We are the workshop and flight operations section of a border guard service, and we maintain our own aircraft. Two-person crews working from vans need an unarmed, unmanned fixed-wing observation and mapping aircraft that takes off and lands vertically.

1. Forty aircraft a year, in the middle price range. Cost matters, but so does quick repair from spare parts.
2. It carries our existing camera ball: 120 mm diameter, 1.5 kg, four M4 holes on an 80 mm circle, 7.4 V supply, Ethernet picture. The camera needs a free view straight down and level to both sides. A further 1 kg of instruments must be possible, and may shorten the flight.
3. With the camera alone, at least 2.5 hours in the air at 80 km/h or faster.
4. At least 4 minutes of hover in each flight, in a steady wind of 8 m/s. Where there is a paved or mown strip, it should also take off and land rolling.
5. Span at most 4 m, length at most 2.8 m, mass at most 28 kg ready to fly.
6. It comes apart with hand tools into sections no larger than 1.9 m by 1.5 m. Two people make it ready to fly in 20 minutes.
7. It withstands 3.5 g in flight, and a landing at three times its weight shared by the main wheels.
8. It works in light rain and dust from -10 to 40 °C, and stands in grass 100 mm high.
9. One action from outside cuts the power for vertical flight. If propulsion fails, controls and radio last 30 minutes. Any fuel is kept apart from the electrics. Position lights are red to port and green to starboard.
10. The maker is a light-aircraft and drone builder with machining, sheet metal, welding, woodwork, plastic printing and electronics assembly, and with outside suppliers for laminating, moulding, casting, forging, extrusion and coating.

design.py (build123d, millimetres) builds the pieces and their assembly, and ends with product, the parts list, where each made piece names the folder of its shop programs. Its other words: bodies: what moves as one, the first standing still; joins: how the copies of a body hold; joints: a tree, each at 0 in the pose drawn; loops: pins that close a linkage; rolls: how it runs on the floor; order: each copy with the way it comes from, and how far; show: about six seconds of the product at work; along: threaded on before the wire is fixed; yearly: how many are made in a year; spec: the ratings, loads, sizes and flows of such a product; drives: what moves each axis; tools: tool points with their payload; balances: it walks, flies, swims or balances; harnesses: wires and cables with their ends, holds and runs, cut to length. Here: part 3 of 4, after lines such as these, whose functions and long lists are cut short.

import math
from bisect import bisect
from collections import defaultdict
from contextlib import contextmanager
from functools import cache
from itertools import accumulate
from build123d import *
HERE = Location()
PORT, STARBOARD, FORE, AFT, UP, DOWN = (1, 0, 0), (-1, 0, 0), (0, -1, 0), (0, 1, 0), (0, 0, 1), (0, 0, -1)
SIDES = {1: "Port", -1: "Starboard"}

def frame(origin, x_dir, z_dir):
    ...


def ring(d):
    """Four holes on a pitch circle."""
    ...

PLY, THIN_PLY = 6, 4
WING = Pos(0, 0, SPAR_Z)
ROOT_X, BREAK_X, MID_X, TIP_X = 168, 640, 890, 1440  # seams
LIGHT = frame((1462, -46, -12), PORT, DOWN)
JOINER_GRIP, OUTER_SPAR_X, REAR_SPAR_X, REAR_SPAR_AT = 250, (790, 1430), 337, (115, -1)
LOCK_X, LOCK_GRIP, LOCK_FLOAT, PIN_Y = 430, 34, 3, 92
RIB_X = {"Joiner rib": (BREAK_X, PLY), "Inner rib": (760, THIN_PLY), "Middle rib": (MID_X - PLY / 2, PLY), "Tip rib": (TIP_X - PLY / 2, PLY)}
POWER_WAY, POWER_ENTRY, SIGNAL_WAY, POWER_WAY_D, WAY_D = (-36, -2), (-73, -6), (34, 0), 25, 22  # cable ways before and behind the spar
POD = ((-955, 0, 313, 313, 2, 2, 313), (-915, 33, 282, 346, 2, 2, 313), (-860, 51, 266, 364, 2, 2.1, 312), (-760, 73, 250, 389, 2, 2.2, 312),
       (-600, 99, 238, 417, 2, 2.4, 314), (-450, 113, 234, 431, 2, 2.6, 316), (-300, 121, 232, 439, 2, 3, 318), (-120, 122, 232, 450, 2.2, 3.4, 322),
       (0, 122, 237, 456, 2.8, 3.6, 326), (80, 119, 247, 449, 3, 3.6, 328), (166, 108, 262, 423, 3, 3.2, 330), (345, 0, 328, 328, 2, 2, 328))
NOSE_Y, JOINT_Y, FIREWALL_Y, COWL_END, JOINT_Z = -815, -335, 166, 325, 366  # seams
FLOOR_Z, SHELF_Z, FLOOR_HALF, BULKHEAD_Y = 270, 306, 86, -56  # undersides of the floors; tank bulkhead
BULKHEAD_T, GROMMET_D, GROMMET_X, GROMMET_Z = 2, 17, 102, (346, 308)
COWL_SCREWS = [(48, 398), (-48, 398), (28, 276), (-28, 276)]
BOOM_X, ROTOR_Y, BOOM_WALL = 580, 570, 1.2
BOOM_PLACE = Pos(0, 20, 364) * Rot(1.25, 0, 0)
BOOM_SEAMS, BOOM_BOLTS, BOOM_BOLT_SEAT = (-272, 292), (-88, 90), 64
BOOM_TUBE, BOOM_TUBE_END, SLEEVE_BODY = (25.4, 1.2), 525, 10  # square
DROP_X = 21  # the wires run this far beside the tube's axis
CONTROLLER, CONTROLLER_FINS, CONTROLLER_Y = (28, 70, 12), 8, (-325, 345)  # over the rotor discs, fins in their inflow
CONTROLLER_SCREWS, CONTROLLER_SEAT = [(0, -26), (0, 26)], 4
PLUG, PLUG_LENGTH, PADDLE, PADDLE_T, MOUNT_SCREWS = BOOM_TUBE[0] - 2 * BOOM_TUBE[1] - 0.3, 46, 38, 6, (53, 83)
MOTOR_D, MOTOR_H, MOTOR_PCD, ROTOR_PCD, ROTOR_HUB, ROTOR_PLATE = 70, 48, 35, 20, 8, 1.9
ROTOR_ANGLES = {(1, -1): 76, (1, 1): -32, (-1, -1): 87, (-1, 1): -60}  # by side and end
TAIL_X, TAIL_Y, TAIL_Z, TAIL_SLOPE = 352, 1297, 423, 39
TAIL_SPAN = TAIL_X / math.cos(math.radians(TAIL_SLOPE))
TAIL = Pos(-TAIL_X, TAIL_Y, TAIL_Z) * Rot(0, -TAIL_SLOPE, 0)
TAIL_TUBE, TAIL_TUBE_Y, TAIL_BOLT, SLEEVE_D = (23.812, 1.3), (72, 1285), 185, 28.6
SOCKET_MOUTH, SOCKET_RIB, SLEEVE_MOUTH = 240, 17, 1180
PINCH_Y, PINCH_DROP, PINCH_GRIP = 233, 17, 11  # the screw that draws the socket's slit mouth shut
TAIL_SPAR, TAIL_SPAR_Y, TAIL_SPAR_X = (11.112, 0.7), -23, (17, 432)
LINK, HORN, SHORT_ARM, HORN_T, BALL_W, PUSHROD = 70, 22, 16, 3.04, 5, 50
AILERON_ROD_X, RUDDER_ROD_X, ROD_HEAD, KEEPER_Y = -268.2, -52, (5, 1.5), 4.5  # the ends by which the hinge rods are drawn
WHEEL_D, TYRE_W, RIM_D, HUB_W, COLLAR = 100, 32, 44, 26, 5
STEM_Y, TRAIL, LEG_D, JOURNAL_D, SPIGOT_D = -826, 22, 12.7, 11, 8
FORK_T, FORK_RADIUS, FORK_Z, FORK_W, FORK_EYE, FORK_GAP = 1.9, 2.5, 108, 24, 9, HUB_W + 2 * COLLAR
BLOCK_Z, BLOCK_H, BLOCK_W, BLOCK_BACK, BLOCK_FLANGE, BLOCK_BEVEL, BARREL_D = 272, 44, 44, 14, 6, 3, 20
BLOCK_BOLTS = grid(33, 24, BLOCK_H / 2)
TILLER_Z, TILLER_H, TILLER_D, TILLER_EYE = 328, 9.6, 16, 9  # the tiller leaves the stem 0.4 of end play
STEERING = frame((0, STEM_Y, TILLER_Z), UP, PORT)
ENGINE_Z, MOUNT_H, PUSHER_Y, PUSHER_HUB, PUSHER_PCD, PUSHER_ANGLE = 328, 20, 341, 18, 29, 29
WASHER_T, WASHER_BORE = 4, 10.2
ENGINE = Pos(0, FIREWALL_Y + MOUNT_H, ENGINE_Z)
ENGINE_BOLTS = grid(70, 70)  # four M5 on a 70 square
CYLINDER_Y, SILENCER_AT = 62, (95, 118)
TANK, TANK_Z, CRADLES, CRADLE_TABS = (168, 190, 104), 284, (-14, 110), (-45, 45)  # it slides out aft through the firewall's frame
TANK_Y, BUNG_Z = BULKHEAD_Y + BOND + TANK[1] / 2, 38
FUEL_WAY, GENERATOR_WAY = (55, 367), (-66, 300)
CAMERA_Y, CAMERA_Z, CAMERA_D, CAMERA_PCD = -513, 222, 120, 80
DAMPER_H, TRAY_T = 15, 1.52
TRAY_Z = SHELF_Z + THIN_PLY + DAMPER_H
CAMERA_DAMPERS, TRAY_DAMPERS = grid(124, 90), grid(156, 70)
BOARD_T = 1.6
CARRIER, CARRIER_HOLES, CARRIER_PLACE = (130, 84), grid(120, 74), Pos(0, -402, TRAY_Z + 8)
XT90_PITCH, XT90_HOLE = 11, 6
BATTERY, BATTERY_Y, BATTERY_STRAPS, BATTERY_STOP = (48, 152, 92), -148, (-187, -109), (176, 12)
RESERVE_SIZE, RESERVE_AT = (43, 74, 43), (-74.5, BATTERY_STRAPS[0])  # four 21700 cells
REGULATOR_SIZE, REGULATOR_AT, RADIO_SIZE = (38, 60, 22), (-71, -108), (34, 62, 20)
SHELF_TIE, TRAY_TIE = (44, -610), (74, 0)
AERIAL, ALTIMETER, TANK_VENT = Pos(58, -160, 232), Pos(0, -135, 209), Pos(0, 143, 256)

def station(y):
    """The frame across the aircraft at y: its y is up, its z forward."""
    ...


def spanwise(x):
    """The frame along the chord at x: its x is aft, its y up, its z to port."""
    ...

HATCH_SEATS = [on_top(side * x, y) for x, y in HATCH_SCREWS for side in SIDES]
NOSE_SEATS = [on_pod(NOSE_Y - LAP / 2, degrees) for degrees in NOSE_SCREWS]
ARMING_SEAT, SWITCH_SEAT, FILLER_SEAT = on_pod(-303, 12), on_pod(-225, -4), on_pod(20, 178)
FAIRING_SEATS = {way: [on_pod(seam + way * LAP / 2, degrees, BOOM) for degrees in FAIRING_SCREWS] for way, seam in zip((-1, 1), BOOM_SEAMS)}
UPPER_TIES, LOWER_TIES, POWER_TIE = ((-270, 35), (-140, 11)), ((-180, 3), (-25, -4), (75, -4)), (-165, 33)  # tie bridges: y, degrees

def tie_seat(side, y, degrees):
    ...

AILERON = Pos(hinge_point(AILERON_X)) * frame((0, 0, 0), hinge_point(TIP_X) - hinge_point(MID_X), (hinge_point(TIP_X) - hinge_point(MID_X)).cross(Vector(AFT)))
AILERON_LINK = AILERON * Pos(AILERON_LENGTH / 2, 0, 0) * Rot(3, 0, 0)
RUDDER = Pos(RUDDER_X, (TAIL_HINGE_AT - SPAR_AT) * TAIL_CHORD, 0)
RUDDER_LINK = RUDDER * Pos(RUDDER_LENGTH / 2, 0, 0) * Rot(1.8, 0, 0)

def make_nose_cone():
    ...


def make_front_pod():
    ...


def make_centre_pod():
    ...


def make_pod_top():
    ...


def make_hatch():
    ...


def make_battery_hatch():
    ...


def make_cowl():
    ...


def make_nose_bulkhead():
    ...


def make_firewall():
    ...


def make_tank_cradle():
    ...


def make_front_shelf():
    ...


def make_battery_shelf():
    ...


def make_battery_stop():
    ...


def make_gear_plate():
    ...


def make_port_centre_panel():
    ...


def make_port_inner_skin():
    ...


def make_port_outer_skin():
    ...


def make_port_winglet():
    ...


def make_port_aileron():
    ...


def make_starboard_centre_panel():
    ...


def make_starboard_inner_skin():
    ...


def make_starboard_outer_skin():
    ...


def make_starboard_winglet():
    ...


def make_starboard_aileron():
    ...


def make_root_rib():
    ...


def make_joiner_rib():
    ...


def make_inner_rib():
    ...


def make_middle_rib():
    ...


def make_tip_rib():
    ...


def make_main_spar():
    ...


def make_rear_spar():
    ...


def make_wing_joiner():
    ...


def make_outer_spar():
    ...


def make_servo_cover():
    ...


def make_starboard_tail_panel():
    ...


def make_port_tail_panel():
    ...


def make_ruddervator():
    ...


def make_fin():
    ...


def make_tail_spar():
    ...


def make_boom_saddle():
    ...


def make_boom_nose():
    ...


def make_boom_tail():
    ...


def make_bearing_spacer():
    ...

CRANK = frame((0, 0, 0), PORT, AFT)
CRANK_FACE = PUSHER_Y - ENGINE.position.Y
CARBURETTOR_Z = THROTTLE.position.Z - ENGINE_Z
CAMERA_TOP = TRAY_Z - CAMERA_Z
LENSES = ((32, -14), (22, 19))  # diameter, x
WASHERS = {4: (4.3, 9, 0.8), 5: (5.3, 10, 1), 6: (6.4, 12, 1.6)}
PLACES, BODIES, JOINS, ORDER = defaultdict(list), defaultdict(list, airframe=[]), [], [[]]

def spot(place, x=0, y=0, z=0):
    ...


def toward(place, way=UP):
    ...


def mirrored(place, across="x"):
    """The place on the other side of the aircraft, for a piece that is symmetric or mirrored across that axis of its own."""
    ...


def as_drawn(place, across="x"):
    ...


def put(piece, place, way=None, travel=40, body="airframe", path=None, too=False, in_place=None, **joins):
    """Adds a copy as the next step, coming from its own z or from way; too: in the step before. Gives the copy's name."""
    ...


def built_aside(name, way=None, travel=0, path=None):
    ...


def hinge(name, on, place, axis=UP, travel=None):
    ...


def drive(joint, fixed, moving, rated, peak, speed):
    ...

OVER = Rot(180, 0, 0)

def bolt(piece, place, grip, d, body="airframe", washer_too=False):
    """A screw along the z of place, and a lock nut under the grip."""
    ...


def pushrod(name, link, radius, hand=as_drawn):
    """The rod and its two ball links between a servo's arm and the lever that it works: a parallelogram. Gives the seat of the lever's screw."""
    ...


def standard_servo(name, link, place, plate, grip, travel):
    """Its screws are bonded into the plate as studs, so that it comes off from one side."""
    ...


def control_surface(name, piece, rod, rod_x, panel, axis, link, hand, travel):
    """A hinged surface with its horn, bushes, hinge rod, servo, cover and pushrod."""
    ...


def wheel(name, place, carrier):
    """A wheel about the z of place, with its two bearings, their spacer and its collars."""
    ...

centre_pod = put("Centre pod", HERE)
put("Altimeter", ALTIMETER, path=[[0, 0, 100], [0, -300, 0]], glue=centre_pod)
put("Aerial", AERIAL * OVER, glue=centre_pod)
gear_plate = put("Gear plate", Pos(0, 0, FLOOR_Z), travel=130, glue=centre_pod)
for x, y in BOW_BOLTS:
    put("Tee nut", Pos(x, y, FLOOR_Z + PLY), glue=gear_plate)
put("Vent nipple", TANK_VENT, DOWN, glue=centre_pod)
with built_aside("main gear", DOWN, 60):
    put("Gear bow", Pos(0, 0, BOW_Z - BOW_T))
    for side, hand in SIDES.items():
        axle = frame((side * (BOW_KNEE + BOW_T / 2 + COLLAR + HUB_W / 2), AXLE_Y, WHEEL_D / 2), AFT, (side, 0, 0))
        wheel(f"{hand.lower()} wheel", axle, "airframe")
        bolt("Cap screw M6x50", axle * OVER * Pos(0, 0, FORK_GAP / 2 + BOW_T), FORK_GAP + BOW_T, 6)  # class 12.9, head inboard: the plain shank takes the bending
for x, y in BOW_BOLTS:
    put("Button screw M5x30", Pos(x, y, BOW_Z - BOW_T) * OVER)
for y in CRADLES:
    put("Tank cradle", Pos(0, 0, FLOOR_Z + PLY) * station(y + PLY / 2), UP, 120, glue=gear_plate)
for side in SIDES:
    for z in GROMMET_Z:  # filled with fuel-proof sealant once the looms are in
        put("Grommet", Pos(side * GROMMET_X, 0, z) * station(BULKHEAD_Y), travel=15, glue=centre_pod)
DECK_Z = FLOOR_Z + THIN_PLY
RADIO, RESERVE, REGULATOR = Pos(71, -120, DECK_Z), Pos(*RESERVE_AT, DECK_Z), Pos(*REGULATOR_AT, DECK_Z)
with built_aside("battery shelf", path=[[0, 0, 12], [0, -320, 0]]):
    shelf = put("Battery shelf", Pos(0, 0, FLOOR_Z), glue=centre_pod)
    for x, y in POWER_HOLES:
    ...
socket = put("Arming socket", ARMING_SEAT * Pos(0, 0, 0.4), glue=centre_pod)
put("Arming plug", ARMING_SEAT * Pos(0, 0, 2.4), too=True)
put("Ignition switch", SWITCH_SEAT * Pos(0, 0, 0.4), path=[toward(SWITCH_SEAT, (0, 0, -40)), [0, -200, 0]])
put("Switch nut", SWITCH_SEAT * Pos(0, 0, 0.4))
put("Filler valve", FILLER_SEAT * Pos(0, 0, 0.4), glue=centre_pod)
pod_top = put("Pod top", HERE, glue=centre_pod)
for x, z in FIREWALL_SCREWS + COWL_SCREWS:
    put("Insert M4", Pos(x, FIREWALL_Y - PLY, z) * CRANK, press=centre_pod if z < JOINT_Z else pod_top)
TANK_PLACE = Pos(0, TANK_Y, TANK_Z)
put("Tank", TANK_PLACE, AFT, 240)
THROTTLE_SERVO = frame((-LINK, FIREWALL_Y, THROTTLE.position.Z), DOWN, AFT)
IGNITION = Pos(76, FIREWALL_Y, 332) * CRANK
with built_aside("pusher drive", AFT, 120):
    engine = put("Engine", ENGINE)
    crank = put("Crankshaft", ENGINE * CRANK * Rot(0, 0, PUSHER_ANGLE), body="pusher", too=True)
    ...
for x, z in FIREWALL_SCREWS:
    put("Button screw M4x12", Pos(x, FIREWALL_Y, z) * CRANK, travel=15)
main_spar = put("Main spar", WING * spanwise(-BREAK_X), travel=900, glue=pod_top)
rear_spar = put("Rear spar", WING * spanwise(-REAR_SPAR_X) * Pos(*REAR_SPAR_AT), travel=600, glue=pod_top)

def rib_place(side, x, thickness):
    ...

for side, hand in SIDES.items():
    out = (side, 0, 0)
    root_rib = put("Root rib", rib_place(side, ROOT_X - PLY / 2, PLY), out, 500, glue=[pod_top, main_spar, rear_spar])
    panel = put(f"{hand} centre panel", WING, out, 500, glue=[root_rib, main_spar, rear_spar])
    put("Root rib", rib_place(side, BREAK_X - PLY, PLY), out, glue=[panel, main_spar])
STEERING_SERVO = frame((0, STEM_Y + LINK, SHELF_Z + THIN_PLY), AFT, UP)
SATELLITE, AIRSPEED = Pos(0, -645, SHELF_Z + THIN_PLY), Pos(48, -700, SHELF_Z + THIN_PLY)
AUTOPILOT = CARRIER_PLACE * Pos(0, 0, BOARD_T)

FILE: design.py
with built_aside("front pod", FORE, 60):
    front_pod = put("Front pod", HERE, glue=[centre_pod, pod_top])
    with built_aside("nose bulkhead", path=[[0, 380, 0], [0, 0, 40], [0, 180, 0]]):
        put("Nose bulkhead", station(NOSE_Y + 3 + PLY), glue=front_pod)
        with built_aside("bush block", FORE, 40):
            bush_block = put("Bush block", Pos(0, STEM_Y, BLOCK_Z))
            put("Stem bush", Pos(0, STEM_Y, BLOCK_Z), DOWN, press=bush_block)
            put("Stem bush", Pos(0, STEM_Y, BLOCK_Z + BLOCK_H) * OVER, UP, press=bush_block)
        for x, z in BLOCK_BOLTS:
            bolt("Cap screw M4x20", Pos(x, 0, BLOCK_Z + z) * station(STEM_Y + BLOCK_BACK - BLOCK_FLANGE), BLOCK_FLANGE + PLY, 4, washer_too=True)
    with built_aside("front shelf", AFT, 480):
        shelf = put("Front shelf", Pos(0, 0, SHELF_Z), glue=front_pod)
        standard_servo("steering", STEERING, STEERING_SERVO, shelf, THIN_PLY, 30)
        tiller_screw = pushrod("steering", STEERING, SHORT_ARM)
        put("Satellite receiver", SATELLITE, glue=shelf)
        put("Airspeed sensor", AIRSPEED, glue=shelf)
        for piece, damper, y0, dampers in (("Camera mount", "Damper", CAMERA_Y, CAMERA_DAMPERS), ("Avionics tray", "Gel damper", CARRIER_PLACE.position.Y, TRAY_DAMPERS)):
            for x, y in dampers:
                put(damper, Pos(x, y0 + y, SHELF_Z + THIN_PLY))
                put("Lock nut M3", Pos(x, y0 + y, SHELF_Z) * OVER)
            tray = put(piece, Pos(0, y0, TRAY_Z))
            for x, y in dampers:
                put("Button screw M3x6", Pos(x, y0 + y, TRAY_Z + TRAY_T))
        for x, y in CARRIER_HOLES:
            put("Standoff", CARRIER_PLACE * Pos(x, y, -8), press=tray)
        carrier = put("Carrier board", CARRIER_PLACE)
        put("Autopilot", AUTOPILOT, solder=carrier)
        for x, y in CARRIER_HOLES:
            carrier_screw = put("Button screw M3x6", CARRIER_PLACE * Pos(x, y, BOARD_T))
    tiller = put("Tiller", frame((0, STEM_Y, TILLER_Z - TILLER_H), STARBOARD, UP), FORE, body="steering")
    with built_aside("nose leg", DOWN, 100):
        fork = put("Nose fork", Pos(0, STEM_Y, FORK_Z), body="steering")
        crown = put("Fork crown", Pos(0, STEM_Y, FORK_Z + FORK_T), body="steering", weld=fork)
        stem = put("Nose stem", Pos(0, STEM_Y, FORK_Z), body="steering", weld=[fork, crown])
        axle = frame((0, STEM_Y + TRAIL, WHEEL_D / 2), AFT, PORT)
        wheel("nose wheel", axle, "steering")
        bolt("Cap screw M6x50", axle * Pos(0, 0, FORK_GAP / 2 + FORK_T), FORK_GAP + 2 * FORK_T, 6, "steering")
    put("Tiller pin", Pos(0, 0, TILLER_Z - TILLER_H / 2) * station(STEM_Y + TILLER_D / 2), body="steering", press=[tiller, stem])
    put("Cap screw M3x8", tiller_screw, path=[[0, 0, 10], [0, -40, 0]], body="steering")
    for seat in NOSE_SEATS:
        put("Insert M3", seat * Pos(0, 0, -2.1), press=front_pod)
for seat in HATCH_SEATS:
    put("Insert M3", seat * Pos(0, 0, -3.2), press=front_pod if seat.position.Y < JOINT_Y else pod_top)

# Observation camera
CAMERA = Pos(0, CAMERA_Y, CAMERA_Z)
camera_base = put("Camera base", CAMERA, DOWN, 120)
camera_yoke = put("Camera yoke", CAMERA, body="camera pan", too=True)
camera_ball = put("Camera ball", CAMERA, body="camera tilt", too=True)
for piece, (_, x) in zip(("Zoom lens", "Wide lens"), LENSES):
    put(piece, CAMERA * Pos(x, 0, 0) * station(-47), body="camera tilt", too=True)
for x, y in ring(CAMERA_PCD):
    put("Button screw M4x12", Pos(x, CAMERA_Y + y, TRAY_Z + TRAY_T))
hinge("camera pan", "airframe", CAMERA)
hinge("camera tilt", "camera pan", CAMERA, PORT, (-20, 110))
drive("camera pan", camera_base, camera_yoke, 0.4, 0.8, 120)
drive("camera tilt", camera_yoke, camera_ball, 0.4, 0.8, 120)

# Tail
with built_aside("tail", AFT, 200):
    apex = put("Apex joiner", Pos((TAIL * Pos(TAIL_SPAN, TAIL_SPAR_Y)).position))
    for side, name in SIDES.items():
        hand = mirrored if side > 0 else as_drawn
        with built_aside(f"{name.lower()} tail", toward(hand(TAIL, "y"), STARBOARD), 100):
            panel = put(f"{name} tail panel", hand(TAIL))
            put("Tail spar", hand(TAIL * Pos(0, TAIL_SPAR_Y) * spanwise(TAIL_SPAR_X[0])), travel=460, glue=[panel, apex])
            put("Fin", Pos(side * TAIL_X, TAIL_Y, TAIL_Z), DOWN, glue=panel)
            control_surface(f"{name.lower()} ruddervator", "Ruddervator", "Ruddervator rod", RUDDER_ROD_X, panel, TAIL * RUDDER, TAIL * RUDDER_LINK, hand, 25)
            put("Tapping screw 2.9x9.5", hand(TAIL * RUDDER * spanwise(RUDDER_ROD_X) * Pos(KEEPER_Y, 0) * OVER))
    JOINS.append(["Port tail panel-1", "Starboard tail panel-1", "glue"])
    for side, name in SIDES.items():
        put("Tail tube", Pos(side * TAIL_X, TAIL_TUBE_Y[0], TAIL_Z) * CRANK, FORE, 120, glue=f"{name} tail panel-1")
for side, name in SIDES.items():
    bolt("Cap screw M4x40", Pos(side * TAIL_X, TAIL_BOLT, TAIL_Z + LOCK_GRIP / 2), LOCK_GRIP, 4)
    bolt("Cap screw M3x16", frame((side * (TAIL_X + PINCH_GRIP / 2), PINCH_Y, TAIL_Z - PINCH_DROP), AFT, (side, 0, 0)), PINCH_GRIP, 3)
    JOINS.append([f"Tail tube-{1 if side > 0 else 2}", f"{name} centre panel-1", "clamp"])

# Lift booms
LIFT = {}
for side, name in SIDES.items():
    boom = Pos(side * BOOM_X, 0, 0) * BOOM_PLACE
    with built_aside(f"{name.lower()} boom", toward(boom, DOWN), 60):
        beam = put("Boom tube", boom)
        saddle = put("Boom saddle", boom, toward(boom, AFT), 820, glue=beam)
        for y in BOOM_BOLTS:
            put("Crush sleeve", boom * Pos(0, y, -BOOM_TUBE[0] / 2), toward(boom, DOWN), 60, glue=beam)
        for which, fairing, y0 in zip((-1, 1), ("Boom nose", "Boom tail"), CONTROLLER_Y):
            joint = f"{'front' if which < 0 else 'rear'} {name.lower()} rotor"
            motor, outward = boom * Pos(0, which * ROTOR_Y, -PLUG / 2) * Rot(0, 0, 90 + 90 * which), toward(boom, (0, which, 0))
            put("Motor mount", motor, outward, 60)
            for y in MOUNT_SCREWS:
                put("Button screw M4x12", motor * Pos(0, y, (PLUG + BOOM_TUBE[0]) / 2))
            seat = boom * Pos(0, y0, -BOOM_TUBE[0] / 2) * OVER
            controller = put("Rotor controller", seat)  # on thermal paste, so that the tube spreads its heat
            for x, y in CONTROLLER_SCREWS:
                put("Tapping screw 2.9x9.5", seat * Pos(x, y, CONTROLLER_SEAT))
            put(fairing, boom, outward, 340)
            for seat in FAIRING_SEATS[which]:
                put("Tapping screw 2.9x9.5", boom * seat * Pos(0, 0, -0.2))
            stator = put("Lift stator", motor, toward(boom, DOWN), 60)
            bell = boom * Pos(0, which * ROTOR_Y, -PLUG / 2) * Rot(0, 0, ROTOR_ANGLES[side, which])
            drive(joint, stator, put("Lift bell", bell, body=joint, too=True), 2, 3, 36000)  # 160 KV: 6,000 rpm at 2.9 N m takes 49 A and about 40.5 V
            hinge(joint, "airframe", motor)
            for x, y in ring(MOTOR_PCD):
                put("Cap screw M4x12", motor * Pos(x, y, PADDLE_T), travel=70)
            LIFT[side, which] = joint, bell, stator, controller
    for y in BOOM_BOLTS:
        put("Boom spacer", boom * Pos(0, y, BOOM_TUBE[0] / 2), travel=80)
        put("Washer M6", boom * Pos(0, y, BOOM_BOLT_SEAT))
        put("Cap screw M6x70", boom * Pos(0, y, BOOM_BOLT_SEAT + WASHERS[6][2]), travel=90)

# Outer wings
for side, name in SIDES.items():
    out, hand = (side, 0, 0), as_drawn if side > 0 else mirrored
    with built_aside(f"{name.lower()} wing", out, JOINER_GRIP + 20):
        joiner = put("Wing joiner", hand(WING * spanwise(BREAK_X - JOINER_GRIP)))
        spar = put("Outer spar", hand(WING * spanwise(OUTER_SPAR_X[0])), travel=120, glue=joiner)
        ribs = [put(piece, rib_place(side, *RIB_X[piece]), out, 720, glue=joiner) for piece in list(RIB_X)[:3]]
        put("Incidence pin", hand(WING * Pos(0, PIN_Y) * spanwise(BREAK_X - 8)), (-side, 0, 0), glue=ribs[0])
        put(f"{name} inner skin", WING, out, 720, glue=ribs)
        skin = put(f"{name} outer skin", WING, out, 560, glue=[ribs[2], spar])
        control_surface(f"{name.lower()} aileron", f"{name} aileron", "Aileron rod", AILERON_ROD_X, skin, WING * AILERON, WING * AILERON_LINK, hand, 20)
        tip_rib = put("Tip rib", rib_place(side, *RIB_X["Tip rib"]), out, glue=skin)
        winglet = put(f"{name} winglet", WING, out, glue=[tip_rib, skin])
        put(f"{name} light", hand(WING * LIGHT), glue=winglet)
    bolt("Cap screw M4x40", WING * Pos(side * LOCK_X, 0, LOCK_GRIP / 2), LOCK_GRIP, 4)

# Batteries, covers, and last of all the propellers
reserve = put("Avionics battery", RESERVE, path=[[-RESERVE_AT[0], 0, 0], [0, 0, 190]])  # charged in place
put("Avionics strap", RESERVE, in_place="tied", tie=reserve, glue="Battery shelf-1")
BATTERIES = {side: Pos(side * BATTERY[0] / 2, BATTERY_Y, DECK_Z) for side in SIDES}
packs = [put("Lift battery", place, UP, 190) for place in BATTERIES.values()]
for y in BATTERY_STRAPS:
    put("Battery strap", Pos(0, y, DECK_Z), in_place="tied", tie=packs, glue="Battery shelf-1")
PITOT = Pos(0, 0, POD[0][2]) * station(POD[0][0])
with built_aside("nose cone", FORE, 60):
    nose_cone = put("Nose cone", HERE)
    put("Pitot tube", PITOT, AFT, 220, glue=nose_cone)
for seat in NOSE_SEATS:
    put("Button screw M3x6", seat * Pos(0, 0, -0.3))
for piece in ("Hatch", "Battery hatch"):
    with built_aside(piece.lower(), UP, 40):
        hatch = put(piece, HERE)
        put(f"{piece} seal", HERE, DOWN, glue=hatch)
for seat in HATCH_SEATS:
    put("Button screw M3x8", seat * Pos(0, 0, -0.3))
put("Cowl", HERE, AFT, 220)
for x, z in COWL_SCREWS:
    put("Button screw M4x16", Pos(x, FIREWALL_Y + 3, z) * CRANK)
hub = ENGINE * CRANK * Rot(0, 0, PUSHER_ANGLE) * Pos(0, 0, CRANK_FACE)
put("Propeller", hub * Pos(0, 0, PUSHER_HUB / 2) * OVER, AFT, body="pusher")
put("Propeller washer", hub * Pos(0, 0, PUSHER_HUB), body="pusher")
for x, y in ring(PUSHER_PCD):
    put("Cap screw M4x30", hub * Pos(x, y, PUSHER_HUB + WASHER_T), body="pusher")
hinge("pusher", "airframe", hub)
drive("pusher", engine, crank, 3, 4, 45000)
for (side, which), (joint, bell, _, _) in LIFT.items():
    hub = bell * Pos(0, 0, -MOTOR_H - ROTOR_HUB) * OVER
    put("Clockwise rotor" if side != which else "Anticlockwise rotor", bell * Pos(0, 0, -MOTOR_H - ROTOR_HUB / 2), toward(hub), body=joint)
    put("Rotor plate", hub, body=joint)
    for x, y in ring(ROTOR_PCD):
        put("Cap screw M3x16", hub * Pos(x, y, ROTOR_PLATE), body=joint)

# ---------------------------------------------------------------- wiring
# PACK_1, PACK_2, LIFT: two lift batteries, 44.4 V, together 93 A in the hover and 200 A for seconds. Each passes its own pole of the arming plug (the stop
#   for the rotors), so they are joined only when armed. Four fuses of 60 A (ROTOR_1 to 4) feed the rotor controllers (power looms and leads);
#   each drives its motor by three phase leads, and needs no encoder. On every XT plug pin 1 is minus and pin 2 is plus.
# GEN, BAT, VS: the engine's generator through its regulator, 8.2 V 15 A, and the avionics battery, 7.4 V, which it keeps charged and which flies alone for
#   45 minutes. GEN is fused 20 A and BAT 15 A; all loads together take 10 A. Each V_ branch has a resettable fuse of its own: six servos of 1 A (3 A peak),
# two lights, radio, ignition (the switch and the autopilot each open its plus lead) and camera.
# +5VA: the autopilot, by diodes from GEN and BAT ahead of both fuses. It measures LIFT, GEN, BAT, the engine's speed and the fuel.
# +5V: 1 A from VS for satellite receiver, airspeed sensor, altimeter and fuel gauge.
CARRIER_PLUGS = {
    "J1": ("XT30", (-55, 10), ["GND", "BAT"]),
    "J2": ("Micro-Fit", (14, 31), ["P_FRONT", "P_REAR", "P_TAIL", "P_AILERON", "V_P_TAIL", "V_P_AILERON", "GND", "GND", "GND", "GND", "GND", "V_P_LIGHT"]),
    "J3": ("Micro-Fit", (-14, 31), ["S_FRONT", "S_REAR", "S_TAIL", "S_AILERON", "V_S_TAIL", "V_S_AILERON", "GND", "GND", "GND", "GND", "GND", "V_S_LIGHT"]),
    "J4": ("Micro-Fit", (42, 31), ["V_RADIO", "V_IGNITION", "RADIO_TX", "RADIO_RX", "GND", "GND", "RPM", "+5V", "FUEL", "GND"]),
    "J5": ("Micro-Fit", (-42, 31), ["V_THROTTLE", "THROTTLE", "+5V", "HEIGHT_TX", "HEIGHT_RX", "GND", "GND", "GND", "SENSE", "GND"]),
    "J6": ("JST XH", (-44, -33), ["STEERING", "V_STEERING", "GND"]),
    "J7": ("JST PH", (-22, -33), ["+5V", "GNSS_TX", "GNSS_RX", "SCL", "SDA", "GND"]),
    "J8": ("JST XH", (4, -33), ["V_CAMERA", "CAMERA_TX", "CAMERA_RX", "GND"]),
    "J9": ("JST PH", (40, -33), ["+5V", "SCL", "SDA", "GND"]),
    "J10": ("XT30", (-55, -10), ["GND", "GEN"]),
}
# Free lengths in mm, in the order of each loom's runs; both sides share them
FREE = {"power loom": [150, 140, 605, 58, 79], "front power lead": [430], "rear power lead": [295], "front signal lead": [270], "rear signal lead": [275],
        "front motor leads": [175], "rear motor leads": [155], "wing loom": [160, 145, 430, 230, 135, 290, 50, 50, 27], "tail lead": [1495],
        "outer lead": [320, 245, 625], "battery lead": [58], "lower arming loop": [72], "upper arming loop": [95],
        "port loom": [235, 85, 115, 170, 105, 200, 155], "video lead": [150, 300], "starboard loom": [60, 170, 165, 105, 130, 105, 205, 180, 135],
        "avionics supply": [205], "generator supply": [340], "steering lead": [195, 135], "satellite lead": [205], "camera lead": [120],
        "airspeed lead": [195, 80], "aerial lead": [120], "pitot hose": [275], "static hose": [275], "fuel hose": [115], "filler hose": [210],
        "vent hose": [48], "port spark lead": [71], "starboard spark lead": [220], "pickup lead": [60]}
HARNESSES, LIVE = [], ("V_", "+5V", "BAT", "GEN", "PACK", "LIFT", "ROTOR", "IGNITION")
WIRED = f"Lock nut M4-{len(PLACES['Lock nut M4'])}"  # the airframe stands complete, with its covers still off
BARE = "Grommet-4"  # looms are tied into the centre pod while it is open, and led on as the airframe grows


def end(on, by, place, at, out, row=None, **more):
    return {"on": on, "by": by, "at": spot(place, *at), "out": toward(place, out), **({"row": toward(place, row)} if row else {}), **more}


def plug(board, ref, **more):
    return {"board": f"{board} board-1", "ref": ref, **more}


def hold(place, at, along, **how):
    return {**how, "at": spot(place, *at), "along": toward(place, along)}


def bridge(side, where, radius):
    seat = tie_seat(side, *where)
    return hold(seat, (0, 0, -4 - radius), PORT, tie=centre_pod if seat.position.Z < JOINT_Z else pod_top)


def way(place, *points, side=1):
    return [spot(place, side * x, y, z) for x, y, z in points]


def wire(net, a, b, gauge=26, amps=0.02):
    colour = "black" if net == "GND" else "red" if net.startswith(LIVE) else "white"
    return [net, a, b, f"AWG{gauge} silicone {colour}", amps]


def loom(name, ends, holds, runs, wires=(), side=None, after=WIRED, covers=(), cable=None):
    lengths = iter(FREE.get(name, ()))
    runs = [[step for stop in run[:-1] for step in ([stop, next(lengths, 0)] if isinstance(stop, str) else [stop])] + run[-1:] for run in runs]
    carried = {"cables": [{**cable, "from": runs[0][0], "to": runs[0][-1]}]} if cable else {"wires": list(wires)}
    HARNESSES.append({"name": f"{SIDES[side]} {name}" if side else name.capitalize(), "after": after, "ends": ends, "holds": holds,
                      "runs": [{"via": run, "cover": covers[n]} if n in covers else run for n, run in enumerate(runs)], **carried})


def inline(by, place, at, along, row, first, second):
    """A keyed plug pair in a lead that runs along; first and second name the ends before and behind it."""
    return [{"by": by, "at": spot(place, *at), "out": toward(place, Vector(along) * sense), "row": toward(place, row), "mates": other, "keyed": "labelled"}
            for sense, other in ((-1, second), (1, first))]


def pair(net, a, b, gauge, amps):
    """Both wires between two XT plugs."""
    return [wire("GND", f"{a}.1", f"{b}.1", gauge, amps), wire(net, f"{a}.2", f"{b}.2", gauge, amps)]


def servo_wires(net, a, b, pins=(1, 2, 3)):
    return [wire(net, f"{a}.{pins[0]}", f"{b}.1"), wire(f"V_{net}", f"{a}.{pins[1]}", f"{b}.2", 22, 1), wire("GND", f"{a}.{pins[2]}", f"{b}.3", 22, 1)]


HOVER_AMPS, AVIONICS_AMPS, REGULATOR_AMPS = 23, 10, 15
CONTROLLER_Z = -(BOOM_TUBE[0] + CONTROLLER[2]) / 2
SERVO_LEAD = (-16, 0, 0), STARBOARD, AFT
ROTOR_ENDS = {-1: "front", 1: "rear"}
for side, name in SIDES.items():
    boom, k = Pos(side * BOOM_X, 0, 0) * BOOM_PLACE, 1 if side > 0 else 2
    outboard, s, panel = (side, 0, 0), name[0], f"{name} centre panel-1"

    def controller(which, by, x, face, **more):
        """A socket or lead of the front (-1) or rear (1) controller, at its front or rear face."""
        return end(LIFT[side, which][3], by, boom, (side * x, CONTROLLER_Y[which > 0] + face * CONTROLLER[1] / 2, CONTROLLER_Z), (0, face, 0), PORT, **more)

    # Booms, tail and outer wings are plugged by hand before they go home; the plugs then lie in the saddle, the tail tube and the outer wing's root
    power = {rotor: inline("XT90", boom, (side * x, y, z), AFT, row, f"{name} power loom.{rotor}", f"{name} {rotor} power lead.plug")
             for rotor, x, y, z, row in (("front", 4, 8, 19.5, PORT), ("rear", -DROP_X, 10, -8, UP))}
    signal = {rotor: inline("JST SM 2", boom, (side * x, y, 33), along, PORT, f"{name} wing loom.{rotor}", f"{name} {rotor} signal lead.plug")
              for rotor, x, y, along in (("front", 8, -30, FORE), ("rear", -12, 48, AFT))}
    tail = inline("JST SM 3", HERE, (side * TAIL_X, SOCKET_MOUTH + 30, TAIL_Z), AFT, PORT, f"{name} wing loom.tail", f"{name} tail lead.plug")
    outer = inline("JST SM 5", WING, (side * (BREAK_X + 28), *SIGNAL_WAY), outboard, AFT, f"{name} wing loom.outer", f"{name} outer lead.plug")

    loom("power loom", side=side, after=panel, covers={2: "braid"},
         ends={**{f"{rotor} out": plug("Power", f"J{n + 2 * k}", keyed="any output suits any controller") for n, rotor in ((3, "front"), (4, "rear"))},
               **{rotor: power[rotor][0] for rotor in power}},
         holds={"tie": bridge(side, POWER_TIE, 7.5), "fork": hold(boom, (-side * 18, -55, 36), DOWN)},
         runs=[["front out", *way(HERE, (62, -235, 362), side=side), "tie"], ["rear out", *way(HERE, (74, -235, 356), side=side), "tie"],
               ["tie", *way(HERE, (86, -120, 390), (96, -88, 410), (114, -70, 420), (168, -40, 424), side=side),
                *way(WING, *[(x, *POWER_WAY) for x in (250, TAIL_X, LOCK_X, 525)], (552, -35, -8), side=side), "fork"],
               ["fork", *way(boom, (-6, -40, 20), side=side), "front"], ["fork", *way(boom, (-DROP_X, -48, 2), side=side), "rear"]],
         wires=[lead for n, rotor in enumerate(power, 2 * k - 1) for lead in pair(f"ROTOR_{n}", f"{rotor} out", rotor, 10, HOVER_AMPS)])

    for which, rotor in ROTOR_ENDS.items():
        fitted = LIFT[side, which][3]
        power_way = [(10, 50, 20), (DROP_X, 64, 2), (DROP_X, 40, -14), (DROP_X, -88, -8), (DROP_X, -115, -10), (6, -200, -21)] if which < 0 else [(-DROP_X, 90, -9), (-12, 200, -20)]
        signal_way = [(18, -64, 24), (DROP_X, -88, 6), (19, -200, -6)] if which < 0 else [(-19, 74, 20), (-DROP_X, 90, 6), (-20, 200, -4)]
        loom(f"{rotor} power lead", side=side, after=fitted, holds={}, ends={"plug": power[rotor][1], "controller": controller(which, "lead", 0, -which, pitch=6)},
             runs=[["plug", *way(boom, *power_way, side=side), "controller"]], wires=pair(f"ROTOR_{2 * k - (which < 0)}", "plug", "controller", 10, HOVER_AMPS))
        loom(f"{rotor} signal lead", side=side, after=fitted, holds={}, covers={0: "twisted"}, ends={"plug": signal[rotor][1], "controller": controller(which, "lead", -11 * which, -which)},
             runs=[["plug", *way(boom, *signal_way, side=side), "controller"]], wires=[wire(f"{s}_{rotor.upper()}", "plug.1", "controller.1"), wire("GND", "plug.2", "controller.2")])
        loom(f"{rotor} motor leads", side=side, after=fitted, holds={},
             ends={"motor": end(LIFT[side, which][2], "lead", boom, (side * 20, which * (ROTOR_Y - 29), -18), (0, -which, 0), PORT), "controller": controller(which, "MR60", 3, which)},
             runs=[["motor", *way(boom, (19, which * 480, -12), (15, CONTROLLER_Y[which > 0] + which * 90, -16), side=side), "controller"]],
             wires=[[f"PHASE_{phase}", f"motor.{pin}", f"controller.{pin}", "AWG12 silicone black", 27] for pin, phase in enumerate("UVW", 1)])

    tail_servo, aileron_servo = PLACES["Wing servo"][k - 1], PLACES["Wing servo"][k + 1]
    loom("wing loom", side=side, after=panel, covers={0: "braid"},
         ends={"board": plug("Carrier", f"J{k + 1}", keyed="red label to port, green to starboard", fitted_in_place=True, after="@front pod"),
               "front": signal["front"][0], "rear": signal["rear"][0], "tail": tail[0], "outer": outer[0]},
         holds={**{f"tie {n}": bridge(side, where, 3.6) for n, where in enumerate(UPPER_TIES, 1)},
                "tail fork": hold(WING, (side * 305, *SIGNAL_WAY), outboard), "boom fork": hold(WING, (side * 525, *SIGNAL_WAY), outboard),
                "fork": hold(boom, (-side * 17, 14, 43), DOWN)},
         runs=[["board", *way(HERE, (30, -355, 384), (66, -320, 388), side=side), "tie 1", "tie 2", [side * GROMMET_X, BULKHEAD_Y, GROMMET_Z[0]],
                *way(HERE, (100, 20, 388), (96, 32, 414), (114, 34, 426), side=side), *way(WING, (ROOT_X, *SIGNAL_WAY), side=side),
                "tail fork", *way(WING, (LOCK_X, *SIGNAL_WAY), side=side), "boom fork", "outer"],
               ["tail fork", *way(HERE, (340, 37, 424), (TAIL_X, TAIL_TUBE_Y[0], TAIL_Z), (TAIL_X - 6, TAIL_BOLT, TAIL_Z), side=side), "tail"],
               ["boom fork", *way(WING, (555, 34, -4), side=side), "fork"], ["fork", *way(boom, (-4, 4, 32), side=side), "front"], ["fork", "rear"]],
         wires=[wire(f"{s}_FRONT", "board.1", "front.1"), wire("GND", "board.7", "front.2"), wire(f"{s}_REAR", "board.2", "rear.1"), wire("GND", "board.8", "rear.2"),
                *servo_wires(f"{s}_TAIL", "board", "tail", (3, 5, 9)), *servo_wires(f"{s}_AILERON", "board", "outer", (4, 6, 10)),
                wire(f"V_{s}_LIGHT", "board.12", "outer.4", 22, 0.14), wire("GND", "board.11", "outer.5", 22, 0.14)])

    # The coils give the slack that lets the plug out of the tube's front end
    coils = [(TAIL_X + 7.5 * math.cos(n * math.pi / 3), 330 + 10 * n, TAIL_Z + 7.5 * math.sin(n * math.pi / 3)) for n in range(92)]
    loom("tail lead", side=side, after=f"Ruddervator rod-{k}", holds={}, covers={0: "twisted"},
         ends={"plug": tail[1], "servo": end(f"Wing servo-{k}", "JST XH 3", tail_servo, *SERVO_LEAD, keyed="it lies inside its own panel")},
         runs=[["plug", *way(HERE, *coils, (TAIL_X - 2, 1290, TAIL_Z + 1), side=side), *way(HERE, *way(TAIL, (22, 16, 0), (80, 50, 0), (130, 19, 0)), side=-side), "servo"]],
         wires=servo_wires(f"{s}_TAIL", "plug", "servo"))

    loom("outer lead", side=side, after=f"Aileron rod-{k}", covers={0: "braid", 1: "twisted", 2: "twisted"},
         ends={"plug": outer[1] | {"fitted_in_place": True}, "servo": end(f"Wing servo-{k + 2}", "JST XH 3", aileron_servo, *SERVO_LEAD),
               "light": end(f"{name} light-1", "solder", PLACES[f"{name} light"][0], (0, 0, -5), DOWN, AFT, pitch=3)},
         holds={"fork": hold(WING, (side * 920, 30, 0), outboard)},
         runs=[["plug", *way(WING, (700, 60, -2), (718, 92, -2), (738, 60, -2), (762, 34, 0), (MID_X, 30, 0), side=side), "fork"],
               ["fork", *way(WING, (985, 62, 0), (1032, 98, -3), (1080, 62, 0), side=side), "servo"],
               ["fork", *way(WING, (985, 28, 0), (1080, 28, 0), (1150, 21, 0), (1250, 28, 0), (1422, 28, 0), (TIP_X, 24, 0), (1460, 6, 2), (1462, -32, 4), side=side), "light"]],
         wires=[*servo_wires(f"{s}_AILERON", "plug", "servo"), wire(f"V_{s}_LIGHT", "plug.4", "light.1", 22, 0.14), wire("GND", "plug.5", "light.2", 22, 0.14)])

    # Each pack's own lead, which comes out with it
    loom("battery lead", side=side, after="Battery strap-2", holds={}, runs=[["board", "pack"]], wires=pair(f"PACK_{k}", "board", "pack", 8, 2 * HOVER_AMPS),
         ends={"board": plug("Power", f"J{k}", keyed="both packs are alike, and the outputs are of the other gender"),
               "pack": end(f"Lift battery-{k}", "lead", BATTERIES[side], (0, -BATTERY[1] / 2, 76), FORE, PORT, pitch=XT90_PITCH)})

for k, (name, y) in enumerate((("lower arming loop", -5), ("upper arming loop", 5)), 1):
    loom(name, {"board": plug("Power", f"J{k + 2}"), "socket": end("Arming socket-1", "bullet", ARMING_SEAT, (0, y, -13.6), DOWN, PORT, pitch=10, amps=120, mm2=10, after="Arming socket-1")},
         {}, [["board", "socket"]], [wire(f"PACK_{k}", "board.1", "socket.1", 8, 2 * HOVER_AMPS), wire("LIFT", "board.2", "socket.2", 8, 2 * HOVER_AMPS)], after="Power board-1")

BUNG = TANK_PLACE * Pos(0, TANK[1] / 2 + 9, BUNG_Z)
loom("port loom", after=BARE, covers={0: "braid", 3: "braid"},
     ends={"board": plug("Carrier", "J4", after=WIRED, keyed="red label to port, green to starboard"), "switch": end("Ignition switch-1", "solder", SWITCH_SEAT, (0, 0, -15.6), DOWN, PORT, pitch=5, after="Switch nut-1"),
           "radio": end("Radio-1", "JST XH 4", RADIO, (4, 18, 20), UP, PORT, after="@battery shelf"),
           "ignition": end("Ignition-1", "JST XH 3", IGNITION, (0, -18, 18), UP, PORT, after="@pusher drive", keyed="it lies behind the firewall"),
           "gauge": end("Tank-1", "JST PH 3", BUNG, (8, 0, 0), PORT, UP, after="Tank-1")},
     holds={f"tie {n}": bridge(1, where, 3.4) for n, where in enumerate(LOWER_TIES, 1)},
     runs=[["board", *way(HERE, (55, -350, 372), (85, -300, 372), (104, -240, 348)), "tie 1"], ["tie 1", *way(HERE, (95, -200, 322), (88, -220, 308)), "switch"],
           ["tie 1", *way(HERE, (96, -118, 322)), "radio"],
           ["tie 1", [GROMMET_X, BULKHEAD_Y, GROMMET_Z[1]], "tie 2", "tie 3", *way(HERE, (101, 110, 325), (92, 138, 362), (77, 156, 373), (77, 175, 374), (76, 203, 368)), "ignition"],
           ["tie 3", *way(HERE, (100, 115, 308), (75, 143, 316)), "gauge"]],
     wires=[wire("V_RADIO", "board.1", "radio.1", 22, 0.8), wire("RADIO_TX", "board.3", "radio.2"), wire("RADIO_RX", "board.4", "radio.3"), wire("GND", "board.5", "radio.4", 22, 0.8),
            wire("V_IGNITION", "board.2", "switch.1", 22, 0.8), wire("IGNITION", "switch.2", "ignition.1", 22, 0.8), wire("GND", "board.6", "ignition.2", 22, 0.8), wire("RPM", "board.7", "ignition.3"),
            wire("+5V", "board.8", "gauge.1"), wire("FUEL", "board.9", "gauge.2"), wire("GND", "board.10", "gauge.3")])
loom("video lead", after=carrier_screw,
     ends={"camera": end("Camera base-1", "JST GH 4", CAMERA, (14, 14, CAMERA_TOP), UP, PORT, after=WIRED), "radio": end("Radio-1", "JST GH 4", RADIO, (-10, -18, 20), UP, PORT, after=WIRED)},
     holds={"tie": hold(Pos(0, CARRIER_PLACE.position.Y, TRAY_Z), (*TRAY_TIE, TRAY_T + 2), AFT, tie="Avionics tray-1")},
     runs=[["camera", *way(HERE, (45, -475, 358)), "tie", *way(HERE, (84, -335, 330), (84, -290, 312), (72, -230, 322), (66, -170, 330)), "radio"]],
     cable={"kind": "4x0.08 screened twisted-pair Ethernet cable", "d": 3,
            "cores": [[net, str(pin), str(pin), colour, 0.02] for pin, (net, colour) in enumerate((("ETH_TX+", "white"), ("ETH_TX-", "orange"), ("ETH_RX+", "yellow"), ("ETH_RX-", "green")), 1)]})
loom("starboard loom", after=BARE, covers={0: "braid", 2: "sleeve", 3: "braid"},
     ends={"board": plug("Carrier", "J5", fitted_in_place=True, after=WIRED, keyed="red label to port, green to starboard"), "sense": plug("Power", "J9", after="@battery shelf"),
           "altimeter": end("Altimeter-1", "lead", ALTIMETER, (0, 0, 24), UP, AFT), "throttle": end("Standard servo-1", "JST XH 3", THROTTLE_SERVO, (30, 0, -21), PORT, AFT),
           "generator": end("Engine-1", "MR30", ENGINE, (-22, 14, 0), STARBOARD, UP, after="@pusher drive"),
           "regulator": end("Regulator-1", "MR30", REGULATOR, (0, 22, REGULATOR_SIZE[2]), UP, PORT, after="@battery shelf")},
     holds={"fork": hold(HERE, (-60, -325, 368), AFT), **{f"tie {n}": bridge(-1, where, 3.4) for n, where in enumerate(LOWER_TIES, 1)}},
     runs=[["board", "fork", *way(HERE, (-100, -250, 348)), "tie 1", [-GROMMET_X, BULKHEAD_Y, GROMMET_Z[1]], "tie 2", "tie 3", *way(HERE, (-100, 115, 312), (-84, 143, 314)), "throttle"],
           ["fork", *way(HERE, (-32, -300, 340)), "sense"], ["tie 1", *way(HERE, (-108, -152, 306), (-103, -145, 266), (-60, -138, 254)), "altimeter"],
           ["tie 3", *way(HERE, (-99, 112, 300), (-78, 142, 298)), [GENERATOR_WAY[0], FIREWALL_Y - 3, GENERATOR_WAY[1]], *way(HERE, (-62, 192, 316)), "generator"],
           ["tie 1", *way(HERE, (-96, -112, 330)), "regulator"]],
     wires=[*servo_wires("THROTTLE", "board", "throttle", (2, 1, 6)), *[wire(f"AC_{pin}", f"generator.{pin}", f"regulator.{pin}", 20, 4) for pin in (1, 2, 3)],
            wire("+5V", "board.3", "altimeter.1", amps=0.14), wire("HEIGHT_TX", "board.4", "altimeter.2"), wire("HEIGHT_RX", "board.5", "altimeter.3"),
            wire("GND", "board.7", "altimeter.4", amps=0.14), wire("SENSE", "board.9", "sense.1"), wire("GND", "board.10", "sense.2")])
for name, ref, unit_end, points, gauge, amps in (
        ("avionics supply", "J1", end("Avionics battery-1", "lead", RESERVE, (-10, -RESERVE_SIZE[1] / 2, 28), FORE, PORT), [(-72, -372, 362), (-88, -320, 335), (-88, -275, 306)], 16, AVIONICS_AMPS),
        ("generator supply", "J10", end("Regulator-1", "lead", REGULATOR, (0, -20, REGULATOR_SIZE[2]), UP, PORT), [(-78, -400, 364), (-96, -330, 340), (-90, -240, 328), (-74, -160, 326)], 16, REGULATOR_AMPS),
        ("steering lead", "J6", end("Standard servo-2", "lead", STEERING_SERVO, (30, 0, 7), PORT, AFT), [(-44, -470, 352), (-44, -550, 336), "tie", (-38, -660, 316), (-10, -695, 317)], 22, 1),
        ("satellite lead", "J7", end("Satellite receiver-1", "lead", SATELLITE, (0, 27, 6), AFT, PORT), [(-22, -470, 352), (-18, -570, 334)], 26, 0.1),
        ("camera lead", "J8", end("Camera base-1", "JST XH 4", CAMERA, (4, 0, CAMERA_TOP), UP, PORT), [(4, -475, 368)], 22, 1.6),
        ("airspeed lead", "J9", end("Airspeed sensor-1", "JST PH 4", AIRSPEED, (0, 12, 6), AFT, PORT), [(40, -470, 352), (44, -550, 336), "tie"], 26, 0.02)):
    ties = {"tie": hold(HERE, (math.copysign(SHELF_TIE[0], points[0][0]), SHELF_TIE[1], SHELF_Z + THIN_PLY + 2.2), FORE, tie="Front shelf-1")} if "tie" in points else {}
    inlet = {"keyed": "labelled; either inlet's fuse protects either lead"} if ref in ("J1", "J10") else {}
    loom(name, {"board": plug("Carrier", ref, **inlet), "unit": unit_end}, ties, [["board", *[point if point == "tie" else list(point) for point in points], "unit"]],
         [wire(net, f"board.{pin}", f"unit.{pin}", *((gauge, amps) if net.startswith((*LIVE, "GND")) else ())) for pin, net in enumerate(CARRIER_PLUGS[ref][2], 1)],
         after="Avionics strap-1" if inlet else carrier_screw, covers={0: "twisted"})

# Each fuel hose has a spring clip on both barbs
AIR_HOSE, FUEL_HOSE, SPARK_LEAD = {"kind": "silicone hose 4x2", "d": 4}, {"kind": "PU hose 5x3", "d": 5}, {"kind": "screened ignition cable", "d": 4, "amps": 0.1}
for name, cable, a, b, points, after in (
        ("aerial lead", {"kind": "coax", "d": 1.8}, end("Aerial-1", "lead", AERIAL, (3.2, 0, 10), PORT), end("Radio-1", "SMA", RADIO, (4, -31, 10), FORE),
         [(88, -165, 254), (99, -185, 272), (88, -195, 284)], "@battery shelf"),
        ("pitot hose", AIR_HOSE, end("Airspeed sensor-1", "fitting", AIRSPEED, (-4, -12, 6), FORE), end("Pitot tube-1", "fitting", PITOT, (0, 0, -22), DOWN),
         [(25, -775, 338), (13, -809, 345), (11, -840, 342)], "Airspeed sensor-1"),
        ("static hose", AIR_HOSE, end("Airspeed sensor-1", "fitting", AIRSPEED, (4, -12, 6), FORE), end("Pitot tube-1", "fitting", PITOT, (7, 0, -22), DOWN),
         [(33, -775, 338), (19, -809, 345), (19, -840, 342)], "Airspeed sensor-1"),
        ("fuel hose", FUEL_HOSE, end("Tank-1", "fitting", TANK_PLACE, (FUEL_WAY[0], TANK[1] / 2, 81), AFT), end("Engine-1", "fitting", ENGINE, (13, 26, CARBURETTOR_Z + 4), PORT, after="@pusher drive"),
         [(FUEL_WAY[0], FIREWALL_Y - 3, FUEL_WAY[1]), (52, 195, 374)], "Tank-1"),
        ("filler hose", FUEL_HOSE, end("Filler valve-1", "fitting", FILLER_SEAT, (3.5, 0, -14), PORT), end("Tank-1", "fitting", BUNG, (-8, 0, 0), STARBOARD, after="Tank-1"),
         [(-100, 108, 326), (-78, 141, 312), (-45, 143, 316)], "Filler valve-1"),
        ("vent hose", {"kind": "PU hose 4x2.5", "d": 4}, end("Tank-1", "fitting", BUNG, (0, 0, -8), DOWN), end("Vent nipple-1", "fitting", TANK_VENT, (0, 0, 12), UP), [], "Tank-1"),
        ("port spark lead", SPARK_LEAD, end("Ignition-1", "lead", IGNITION, (6, 0, 18), UP), end("Engine-1", "lead", ENGINE, (110, CYLINDER_Y - 8, 0), FORE), [], "@pusher drive"),
        ("starboard spark lead", SPARK_LEAD, end("Ignition-1", "lead", IGNITION, (-16, 12, 9), STARBOARD), end("Engine-1", "lead", ENGINE, (-110, CYLINDER_Y - 8, 0), FORE),
         [(-45, 176, 320), (-92, 192, 324)], "@pusher drive"),
        ("pickup lead", {"kind": "3x0.14 screened cable", "d": 3, "amps": 0.02}, end("Ignition-1", "lead", IGNITION, (-8, 16, 18), UP), end("Engine-1", "lead", ENGINE, (28, 30, 0), PORT), [], "@pusher drive")):
    loom(name, {"from": a, "to": b}, {}, [["from", *way(HERE, *points), "to"]], after=after, cable=cable)

# ---------------------------------------------------------------- parts list
GREY, BLACK, ALLOY = "#62656a paint", "black plastic", "aluminium 6061-T6"
MADE = {
    ("PA12", GREY): ["Nose cone", "Front pod", "Centre pod", "Pod top", "Hatch", "Battery hatch", "Cowl", "Boom nose", "Boom saddle", "Boom tail", "Ruddervator", "Fin", "Servo cover",
                     *(f"{hand} {piece}" for hand in SIDES.values() for piece in ("centre panel", "inner skin", "outer skin", "winglet", "aileron", "tail panel"))],
    ("plywood", "plywood"): ["Nose bulkhead", "Firewall", "Tank cradle", "Front shelf", "Battery shelf", "Battery stop", "Gear plate", "Root rib", *RIB_X],
    ("aluminium 7075-T6", "aluminium"): ["Main spar", "Rear spar", "Wing joiner", "Outer spar", "Tail spar", "Bearing spacer", "Axle collar"],
    ("aluminium 7075-T6", "#26282c paint"): ["Tail tube", "Gear bow"],
    (ALLOY, "aluminium"): ["Boom tube", "Boom spacer", "Crush sleeve", "Motor mount", "Bush block", "Tiller", "Wheel hub", "Propeller washer", "Horn", "Rotor plate"],
    ("aluminium 6061-T4", "aluminium"): ["Apex joiner"],
    ("aluminium 5052-H32", "aluminium"): ["Camera mount", "Avionics tray"],
    ("stainless steel 304", "stainless steel"): ["Aileron rod", "Ruddervator rod", "Pushrod", "Firewall face"],
    ("structural steel S355", "#26282c paint"): ["Nose fork", "Fork crown"],
    ("alloy steel 42CrMo4", "#26282c paint"): ["Nose stem"],
    ("phosphor bronze", "bronze"): ["Stem bush"],
    ("FR4", "green plastic"): ["Power board", "Carrier board"],
}
SCREWS = {"Cap": ("ISO4762", [(3, 8), (3, 16), (4, 12), (4, 20), (4, 30), (4, 40), (6, 50), (6, 70)]),
          "Button": ("ISO7380", [(3, 6), (3, 8), (3, 14), (4, 12), (4, 16), (5, 12), (5, 30)])}


def threads(d, z0, z1, spots=((0, 0),), at=HERE, male=False, pitch=None):
    return [{"male": male, "d": d, "pitch": pitch or {3: 0.5, 4: 0.7, 5: 0.8, 6: 1}[d], "from": spot(at, x, y, z0), "to": spot(at, x, y, z1)} for x, y in spots]


def unit(name, material, finish, grams, tapped=None):
    return {"bought": name, "material": material, "finish": finish, "grams": grams, **({"threads": tapped} if tapped else {})}


WHEEL_BEARING = "sealed ball bearing 696-2RS, 6 x 15 x 5"
LIFT_MOTOR = "brushless outrunner motor 44 V 2 kW peak, 160 KV, on two shielded ball bearings"
PETROL_ENGINE = "flat-twin two-stroke petrol engine (motor) 50 cm3 3 kW with carburettor, silencers and 150 W generator"
WING_SERVO, STANDARD_SERVO = "wing servo 15 mm 7.4 V 2.4 N m, metal gears, sealed", "standard servo 40 x 20, 7.4 V 3 N m, metal gears, sealed"
GIMBAL, BALL_LINK, ARMING = "observation camera gimbal 120 mm, 7.4 V 12 W, with pan and tilt motors, slip ring and Ethernet video", "ball link M3", "arming socket with removable two-pole anti-spark shorting plug, 60 V, 120 A a pole"
PIECES = {name: {"folder": name.lower().replace(" ", "_"), "material": material, "finish": finish} for (material, finish), names in MADE.items() for name in names}
PIECES |= {f"{kind} screw M{d}x{length}": {"bought": f"{standard} M{d}x{length}"} for kind, (standard, sizes) in SCREWS.items() for d, length in sizes}
PIECES |= {f"Lock nut M{d}": {"bought": f"ISO10511 M{d}"} for d in (3, 4, 6)} | {f"Washer M{d}": {"bought": f"ISO7089 M{d}"} for d in WASHERS}
PIECES |= {
    "Tapping screw 2.9x9.5": {"bought": "TAPPING 2.9x9.5"},
    "Insert M3": {"bought": "INSERT M3x4"},
    "Insert M4": {"bought": "INSERT M4x6"},
    "Standoff": {"bought": "STANDOFF M3x8"},
    "Tiller pin": unit("slotted spring pin 3 x 16", "spring steel", "blackened steel", 0.6),  # 3.4 across when free
    "Incidence pin": {"bought": "ISO2338 6x16"},
    "Inner ring": unit(WHEEL_BEARING, "bearing steel 100Cr6", "steel", 1.3),
    "Outer ring": unit(WHEEL_BEARING, "bearing steel 100Cr6", "steel", 2.6),
    "Switch nut": {"bought": "ISO4035 M6x0.75"},
    "Nut M3": {"bought": "ISO4032 M3"},
    "Tyre": unit("hollow rubber tyre 100 x 32", "rubber", "black rubber", 75),
    "Lift stator": unit(LIFT_MOTOR, ALLOY, "copper", 265, threads(4, 0, -8, ring(MOTOR_PCD))),
    "Lift bell": unit(LIFT_MOTOR, ALLOY, "#26282c paint", 205, threads(3, -MOTOR_H, 8 - MOTOR_H, ring(ROTOR_PCD))),
    "Rotor controller": unit("brushless motor controller 44 V 60 A, sensorless, sealed, with finned heat sink", ALLOY, BLACK, 75),
    "Clockwise rotor": unit("carbon propeller 23 x 8 in, clockwise", "carbon fibre", BLACK, 62),
    "Anticlockwise rotor": unit("carbon propeller 23 x 8 in, anticlockwise", "carbon fibre", BLACK, 62),
    "Propeller": unit("carbon pusher propeller 18 x 10 in", "carbon fibre", BLACK, 85),
    "Engine": unit(PETROL_ENGINE, ALLOY, "#35363a paint", 1080, threads(5, 0, 7, ENGINE_BOLTS, CRANK)),
    "Crankshaft": unit(PETROL_ENGINE, "steel", "steel", 280, threads(4, CRANK_FACE, CRANK_FACE - 11, ring(PUSHER_PCD))),
    "Throttle lever": unit(PETROL_ENGINE, "steel", "steel", 6, threads(3, 0, -3, [(0, -SHORT_ARM)], spanwise(0))),
    "Silencer": unit(PETROL_ENGINE, ALLOY, "aluminium", 80),
    "Ignition": unit("twin ignition module 7.4 V 0.8 A with tachometer output", "ABS", "aluminium", 130),
    "Engine mount": unit("rubber mount 20 x 20, M5 stud and M5 hole", "rubber", "black rubber", 16, threads(5, 0, -7, male=True) + threads(5, MOUNT_H, MOUNT_H - 7)),
    "Damper": unit("rubber damper 10 x 15, M3 stud and M3 hole", "rubber", "black rubber", 4, threads(3, 0, -9, male=True) + threads(3, DAMPER_H, DAMPER_H - 7)),
    "Gel damper": unit("silicone gel damper 10 x 15, 0.8 N/mm, M3 stud and M3 hole", "silicone", "blue plastic", 4, threads(3, 0, -9, male=True) + threads(3, DAMPER_H, DAMPER_H - 7)),
    "Tank": unit("fuel tank 3 l with clunk filter, vent valve and level gauge", "HDPE", "white plastic", 275),
    "Filler valve": unit("fuel filler valve 10 mm with elbow", ALLOY, "aluminium", 8),
    "Tank pad": unit("self-adhesive NBR foam block 30 x 20 x 30", "foam", "black rubber", 3),
    "Grommet": unit("NBR grommet, bore 14, for a hole of 17", "rubber NBR", "black rubber", 1),
    **{piece: unit("self-adhesive EPDM foam tape 8 x 2", "foam", "black rubber", 2) for piece in ("Hatch seal", "Battery hatch seal")},
    "Hinge bush": unit("bronze plain bush 3 x 4.5 x 3", "phosphor bronze", "bronze", 0.2),
    "Regulator": unit("generator rectifier and charge regulator module 8.2 V 15 A, with finned heat sink and guarded fan", ALLOY, "aluminium", 110),
    "Battery strap": unit("hook-and-loop strap 20 x 450", "fabric", "red fabric", 8),
    "Wing servo": unit(WING_SERVO, ALLOY, BLACK, 40),
    "Wing servo arm": unit(WING_SERVO, ALLOY, "aluminium", 4, threads(3, 0, -3, [(0, -HORN)], spanwise(0))),
    "Standard servo": unit(STANDARD_SERVO, ALLOY, BLACK, 66),
    "Standard servo arm": unit(STANDARD_SERVO, ALLOY, "aluminium", 4, threads(3, 0, -3, [(0, -SHORT_ARM)], spanwise(0))),
    "Link eye": unit(BALL_LINK, "PA6", BLACK, 1, threads(3, 18, 8.5, at=spanwise(0))),
    "Link ball": unit(BALL_LINK, "brass", "brass", 0.6),
    "Camera base": unit(GIMBAL, ALLOY, BLACK, 400, threads(4, CAMERA_TOP, CAMERA_TOP - 12, ring(CAMERA_PCD))),
    "Camera yoke": unit(GIMBAL, ALLOY, "#50545e paint", 400),
    "Camera ball": unit(GIMBAL, ALLOY, "#50545e paint", 680),
    "Zoom lens": unit(GIMBAL, "glass", "#101820 plastic", 13),
    "Wide lens": unit(GIMBAL, "glass", "#101820 plastic", 7),
    "Lift battery": unit("lithium polymer battery 12S 44.4 V 5 Ah 25C with protection and thermistor", "ABS", "#c8c8cc plastic", 1450),
    "Avionics battery": unit("lithium-ion battery 2S 7.4 V 10 Ah with protection, balancer and thermistor", "ABS", "blue plastic", 300),
    "Autopilot": unit("autopilot module 5 V 2.5 W with inertial sensors and barometer", ALLOY, "#d06a1e paint", 35),
    "Satellite receiver": unit("GNSS receiver with patch aerial and compass, 5 V 0.5 W", "ABS", BLACK, 35),
    "Airspeed sensor": unit("differential pressure airspeed sensor 5 V", "ABS", BLACK, 9),
    "Altimeter": unit("laser altimeter 5 V 0.7 W", "ABS", BLACK, 18),
    "Radio": unit("telemetry and video radio 7.4 V 6 W with Ethernet port, finned heat sink and guarded fan", ALLOY, "aluminium", 105),
    "Aerial": unit("whip aerial 2.4 GHz with bulkhead SMA", "ABS", BLACK, 9),
    "Pitot tube": unit("pitot-static tube 5 x 90", ALLOY, "aluminium", 5),
    "Port light": unit("LED position light, red, 7.4 V 1 W", "PC", "#e8401c plastic", 4),
    "Starboard light": unit("LED position light, green, 7.4 V 1 W", "PC", "#cfe8d4 plastic", 4),
    "Arming socket": unit(ARMING, "PA6", BLACK, 40),
    "Arming plug": unit(ARMING, "PA6", BLACK, 14),
    "Ignition switch": unit("sealed toggle switch 28 V 5 A, M6 bush", "steel", "steel", 6, threads(6, -3, 5, male=True, pitch=0.75)),
    "Board pillar": unit("hexagon pillar M3 x 6 with a stud of 10", "brass", "brass", 1.6, threads(3, 0, -10, male=True) + threads(3, 6, 1)),
    "Tee nut": unit("tee nut M5 x 6", "steel", "zinc steel", 2, threads(5, -PLY, 1.2)),
    "Vent nipple": unit("fuel vent nipple 5 mm", ALLOY, "aluminium", 0.6),
    "Avionics strap": unit("hook-and-loop strap 20 x 250", "fabric", "red fabric", 4),
}

if __name__ == "__main__":
    def copies(name, piece):
        return [place * piece for place in PLACES[name]]

    assembly = Compound(children=[
        *copies("Nose cone", make_nose_cone()),  # Nose cone
        *copies("Front pod", make_front_pod()),  # Front pod
        *copies("Centre pod", make_centre_pod()),  # Centre pod

        *copies("Pod top", make_pod_top()),  # Pod top
        *copies("Hatch", make_hatch()),  # Hatch
        *copies("Battery hatch", make_battery_hatch()),  # Battery hatch
        *copies("Cowl", make_cowl()),  # Cowl
        *copies("Boom nose", make_boom_nose()),  # Boom nose
        *copies("Boom saddle", make_boom_saddle()),  # Boom saddle
        *copies("Boom tail", make_boom_tail()),  # Boom tail
        *copies("Ruddervator", make_ruddervator()),  # Ruddervator
        *copies("Fin", make_fin()),  # Fin
        *copies("Servo cover", make_servo_cover()),  # Servo cover
        *copies("Port centre panel", make_port_centre_panel()),  # Port centre panel
        *copies("Port inner skin", make_port_inner_skin()),  # Port inner skin
        *copies("Port outer skin", make_port_outer_skin()),  # Port outer skin
        *copies("Port winglet", make_port_winglet()),  # Port winglet
        *copies("Port aileron", make_port_aileron()),  # Port aileron
        *copies("Port tail panel", make_port_tail_panel()),  # Port tail panel
        *copies("Starboard centre panel", make_starboard_centre_panel()),  # Starboard centre panel
        *copies("Starboard inner skin", make_starboard_inner_skin()),  # Starboard inner skin
        *copies("Starboard outer skin", make_starboard_outer_skin()),  # Starboard outer skin
        *copies("Starboard winglet", make_starboard_winglet()),  # Starboard winglet
        *copies("Starboard aileron", make_starboard_aileron()),  # Starboard aileron
        *copies("Starboard tail panel", make_starboard_tail_panel()),  # Starboard tail panel
        *copies("Nose bulkhead", make_nose_bulkhead()),  # Nose bulkhead
        *copies("Firewall", make_firewall()),  # Firewall
        *copies("Tank cradle", make_tank_cradle()),  # Tank cradle
        *copies("Front shelf", make_front_shelf()),  # Front shelf
        *copies("Battery shelf", make_battery_shelf()),  # Battery shelf
        *copies("Battery stop", make_battery_stop()),  # Battery stop
        *copies("Gear plate", make_gear_plate()),  # Gear plate
        *copies("Root rib", make_root_rib()),  # Root rib
        *copies("Joiner rib", make_joiner_rib()),  # Joiner rib
        *copies("Inner rib", make_inner_rib()),  # Inner rib
        *copies("Middle rib", make_middle_rib()),  # Middle rib
        *copies("Tip rib", make_tip_rib()),  # Tip rib
        *copies("Main spar", make_main_spar()),  # Main spar
        *copies("Rear spar", make_rear_spar()),  # Rear spar
        *copies("Wing joiner", make_wing_joiner()),  # Wing joiner
        *copies("Outer spar", make_outer_spar()),  # Outer spar
        *copies("Tail spar", make_tail_spar()),  # Tail spar
        *copies("Bearing spacer", make_bearing_spacer()),  # Bearing spacer
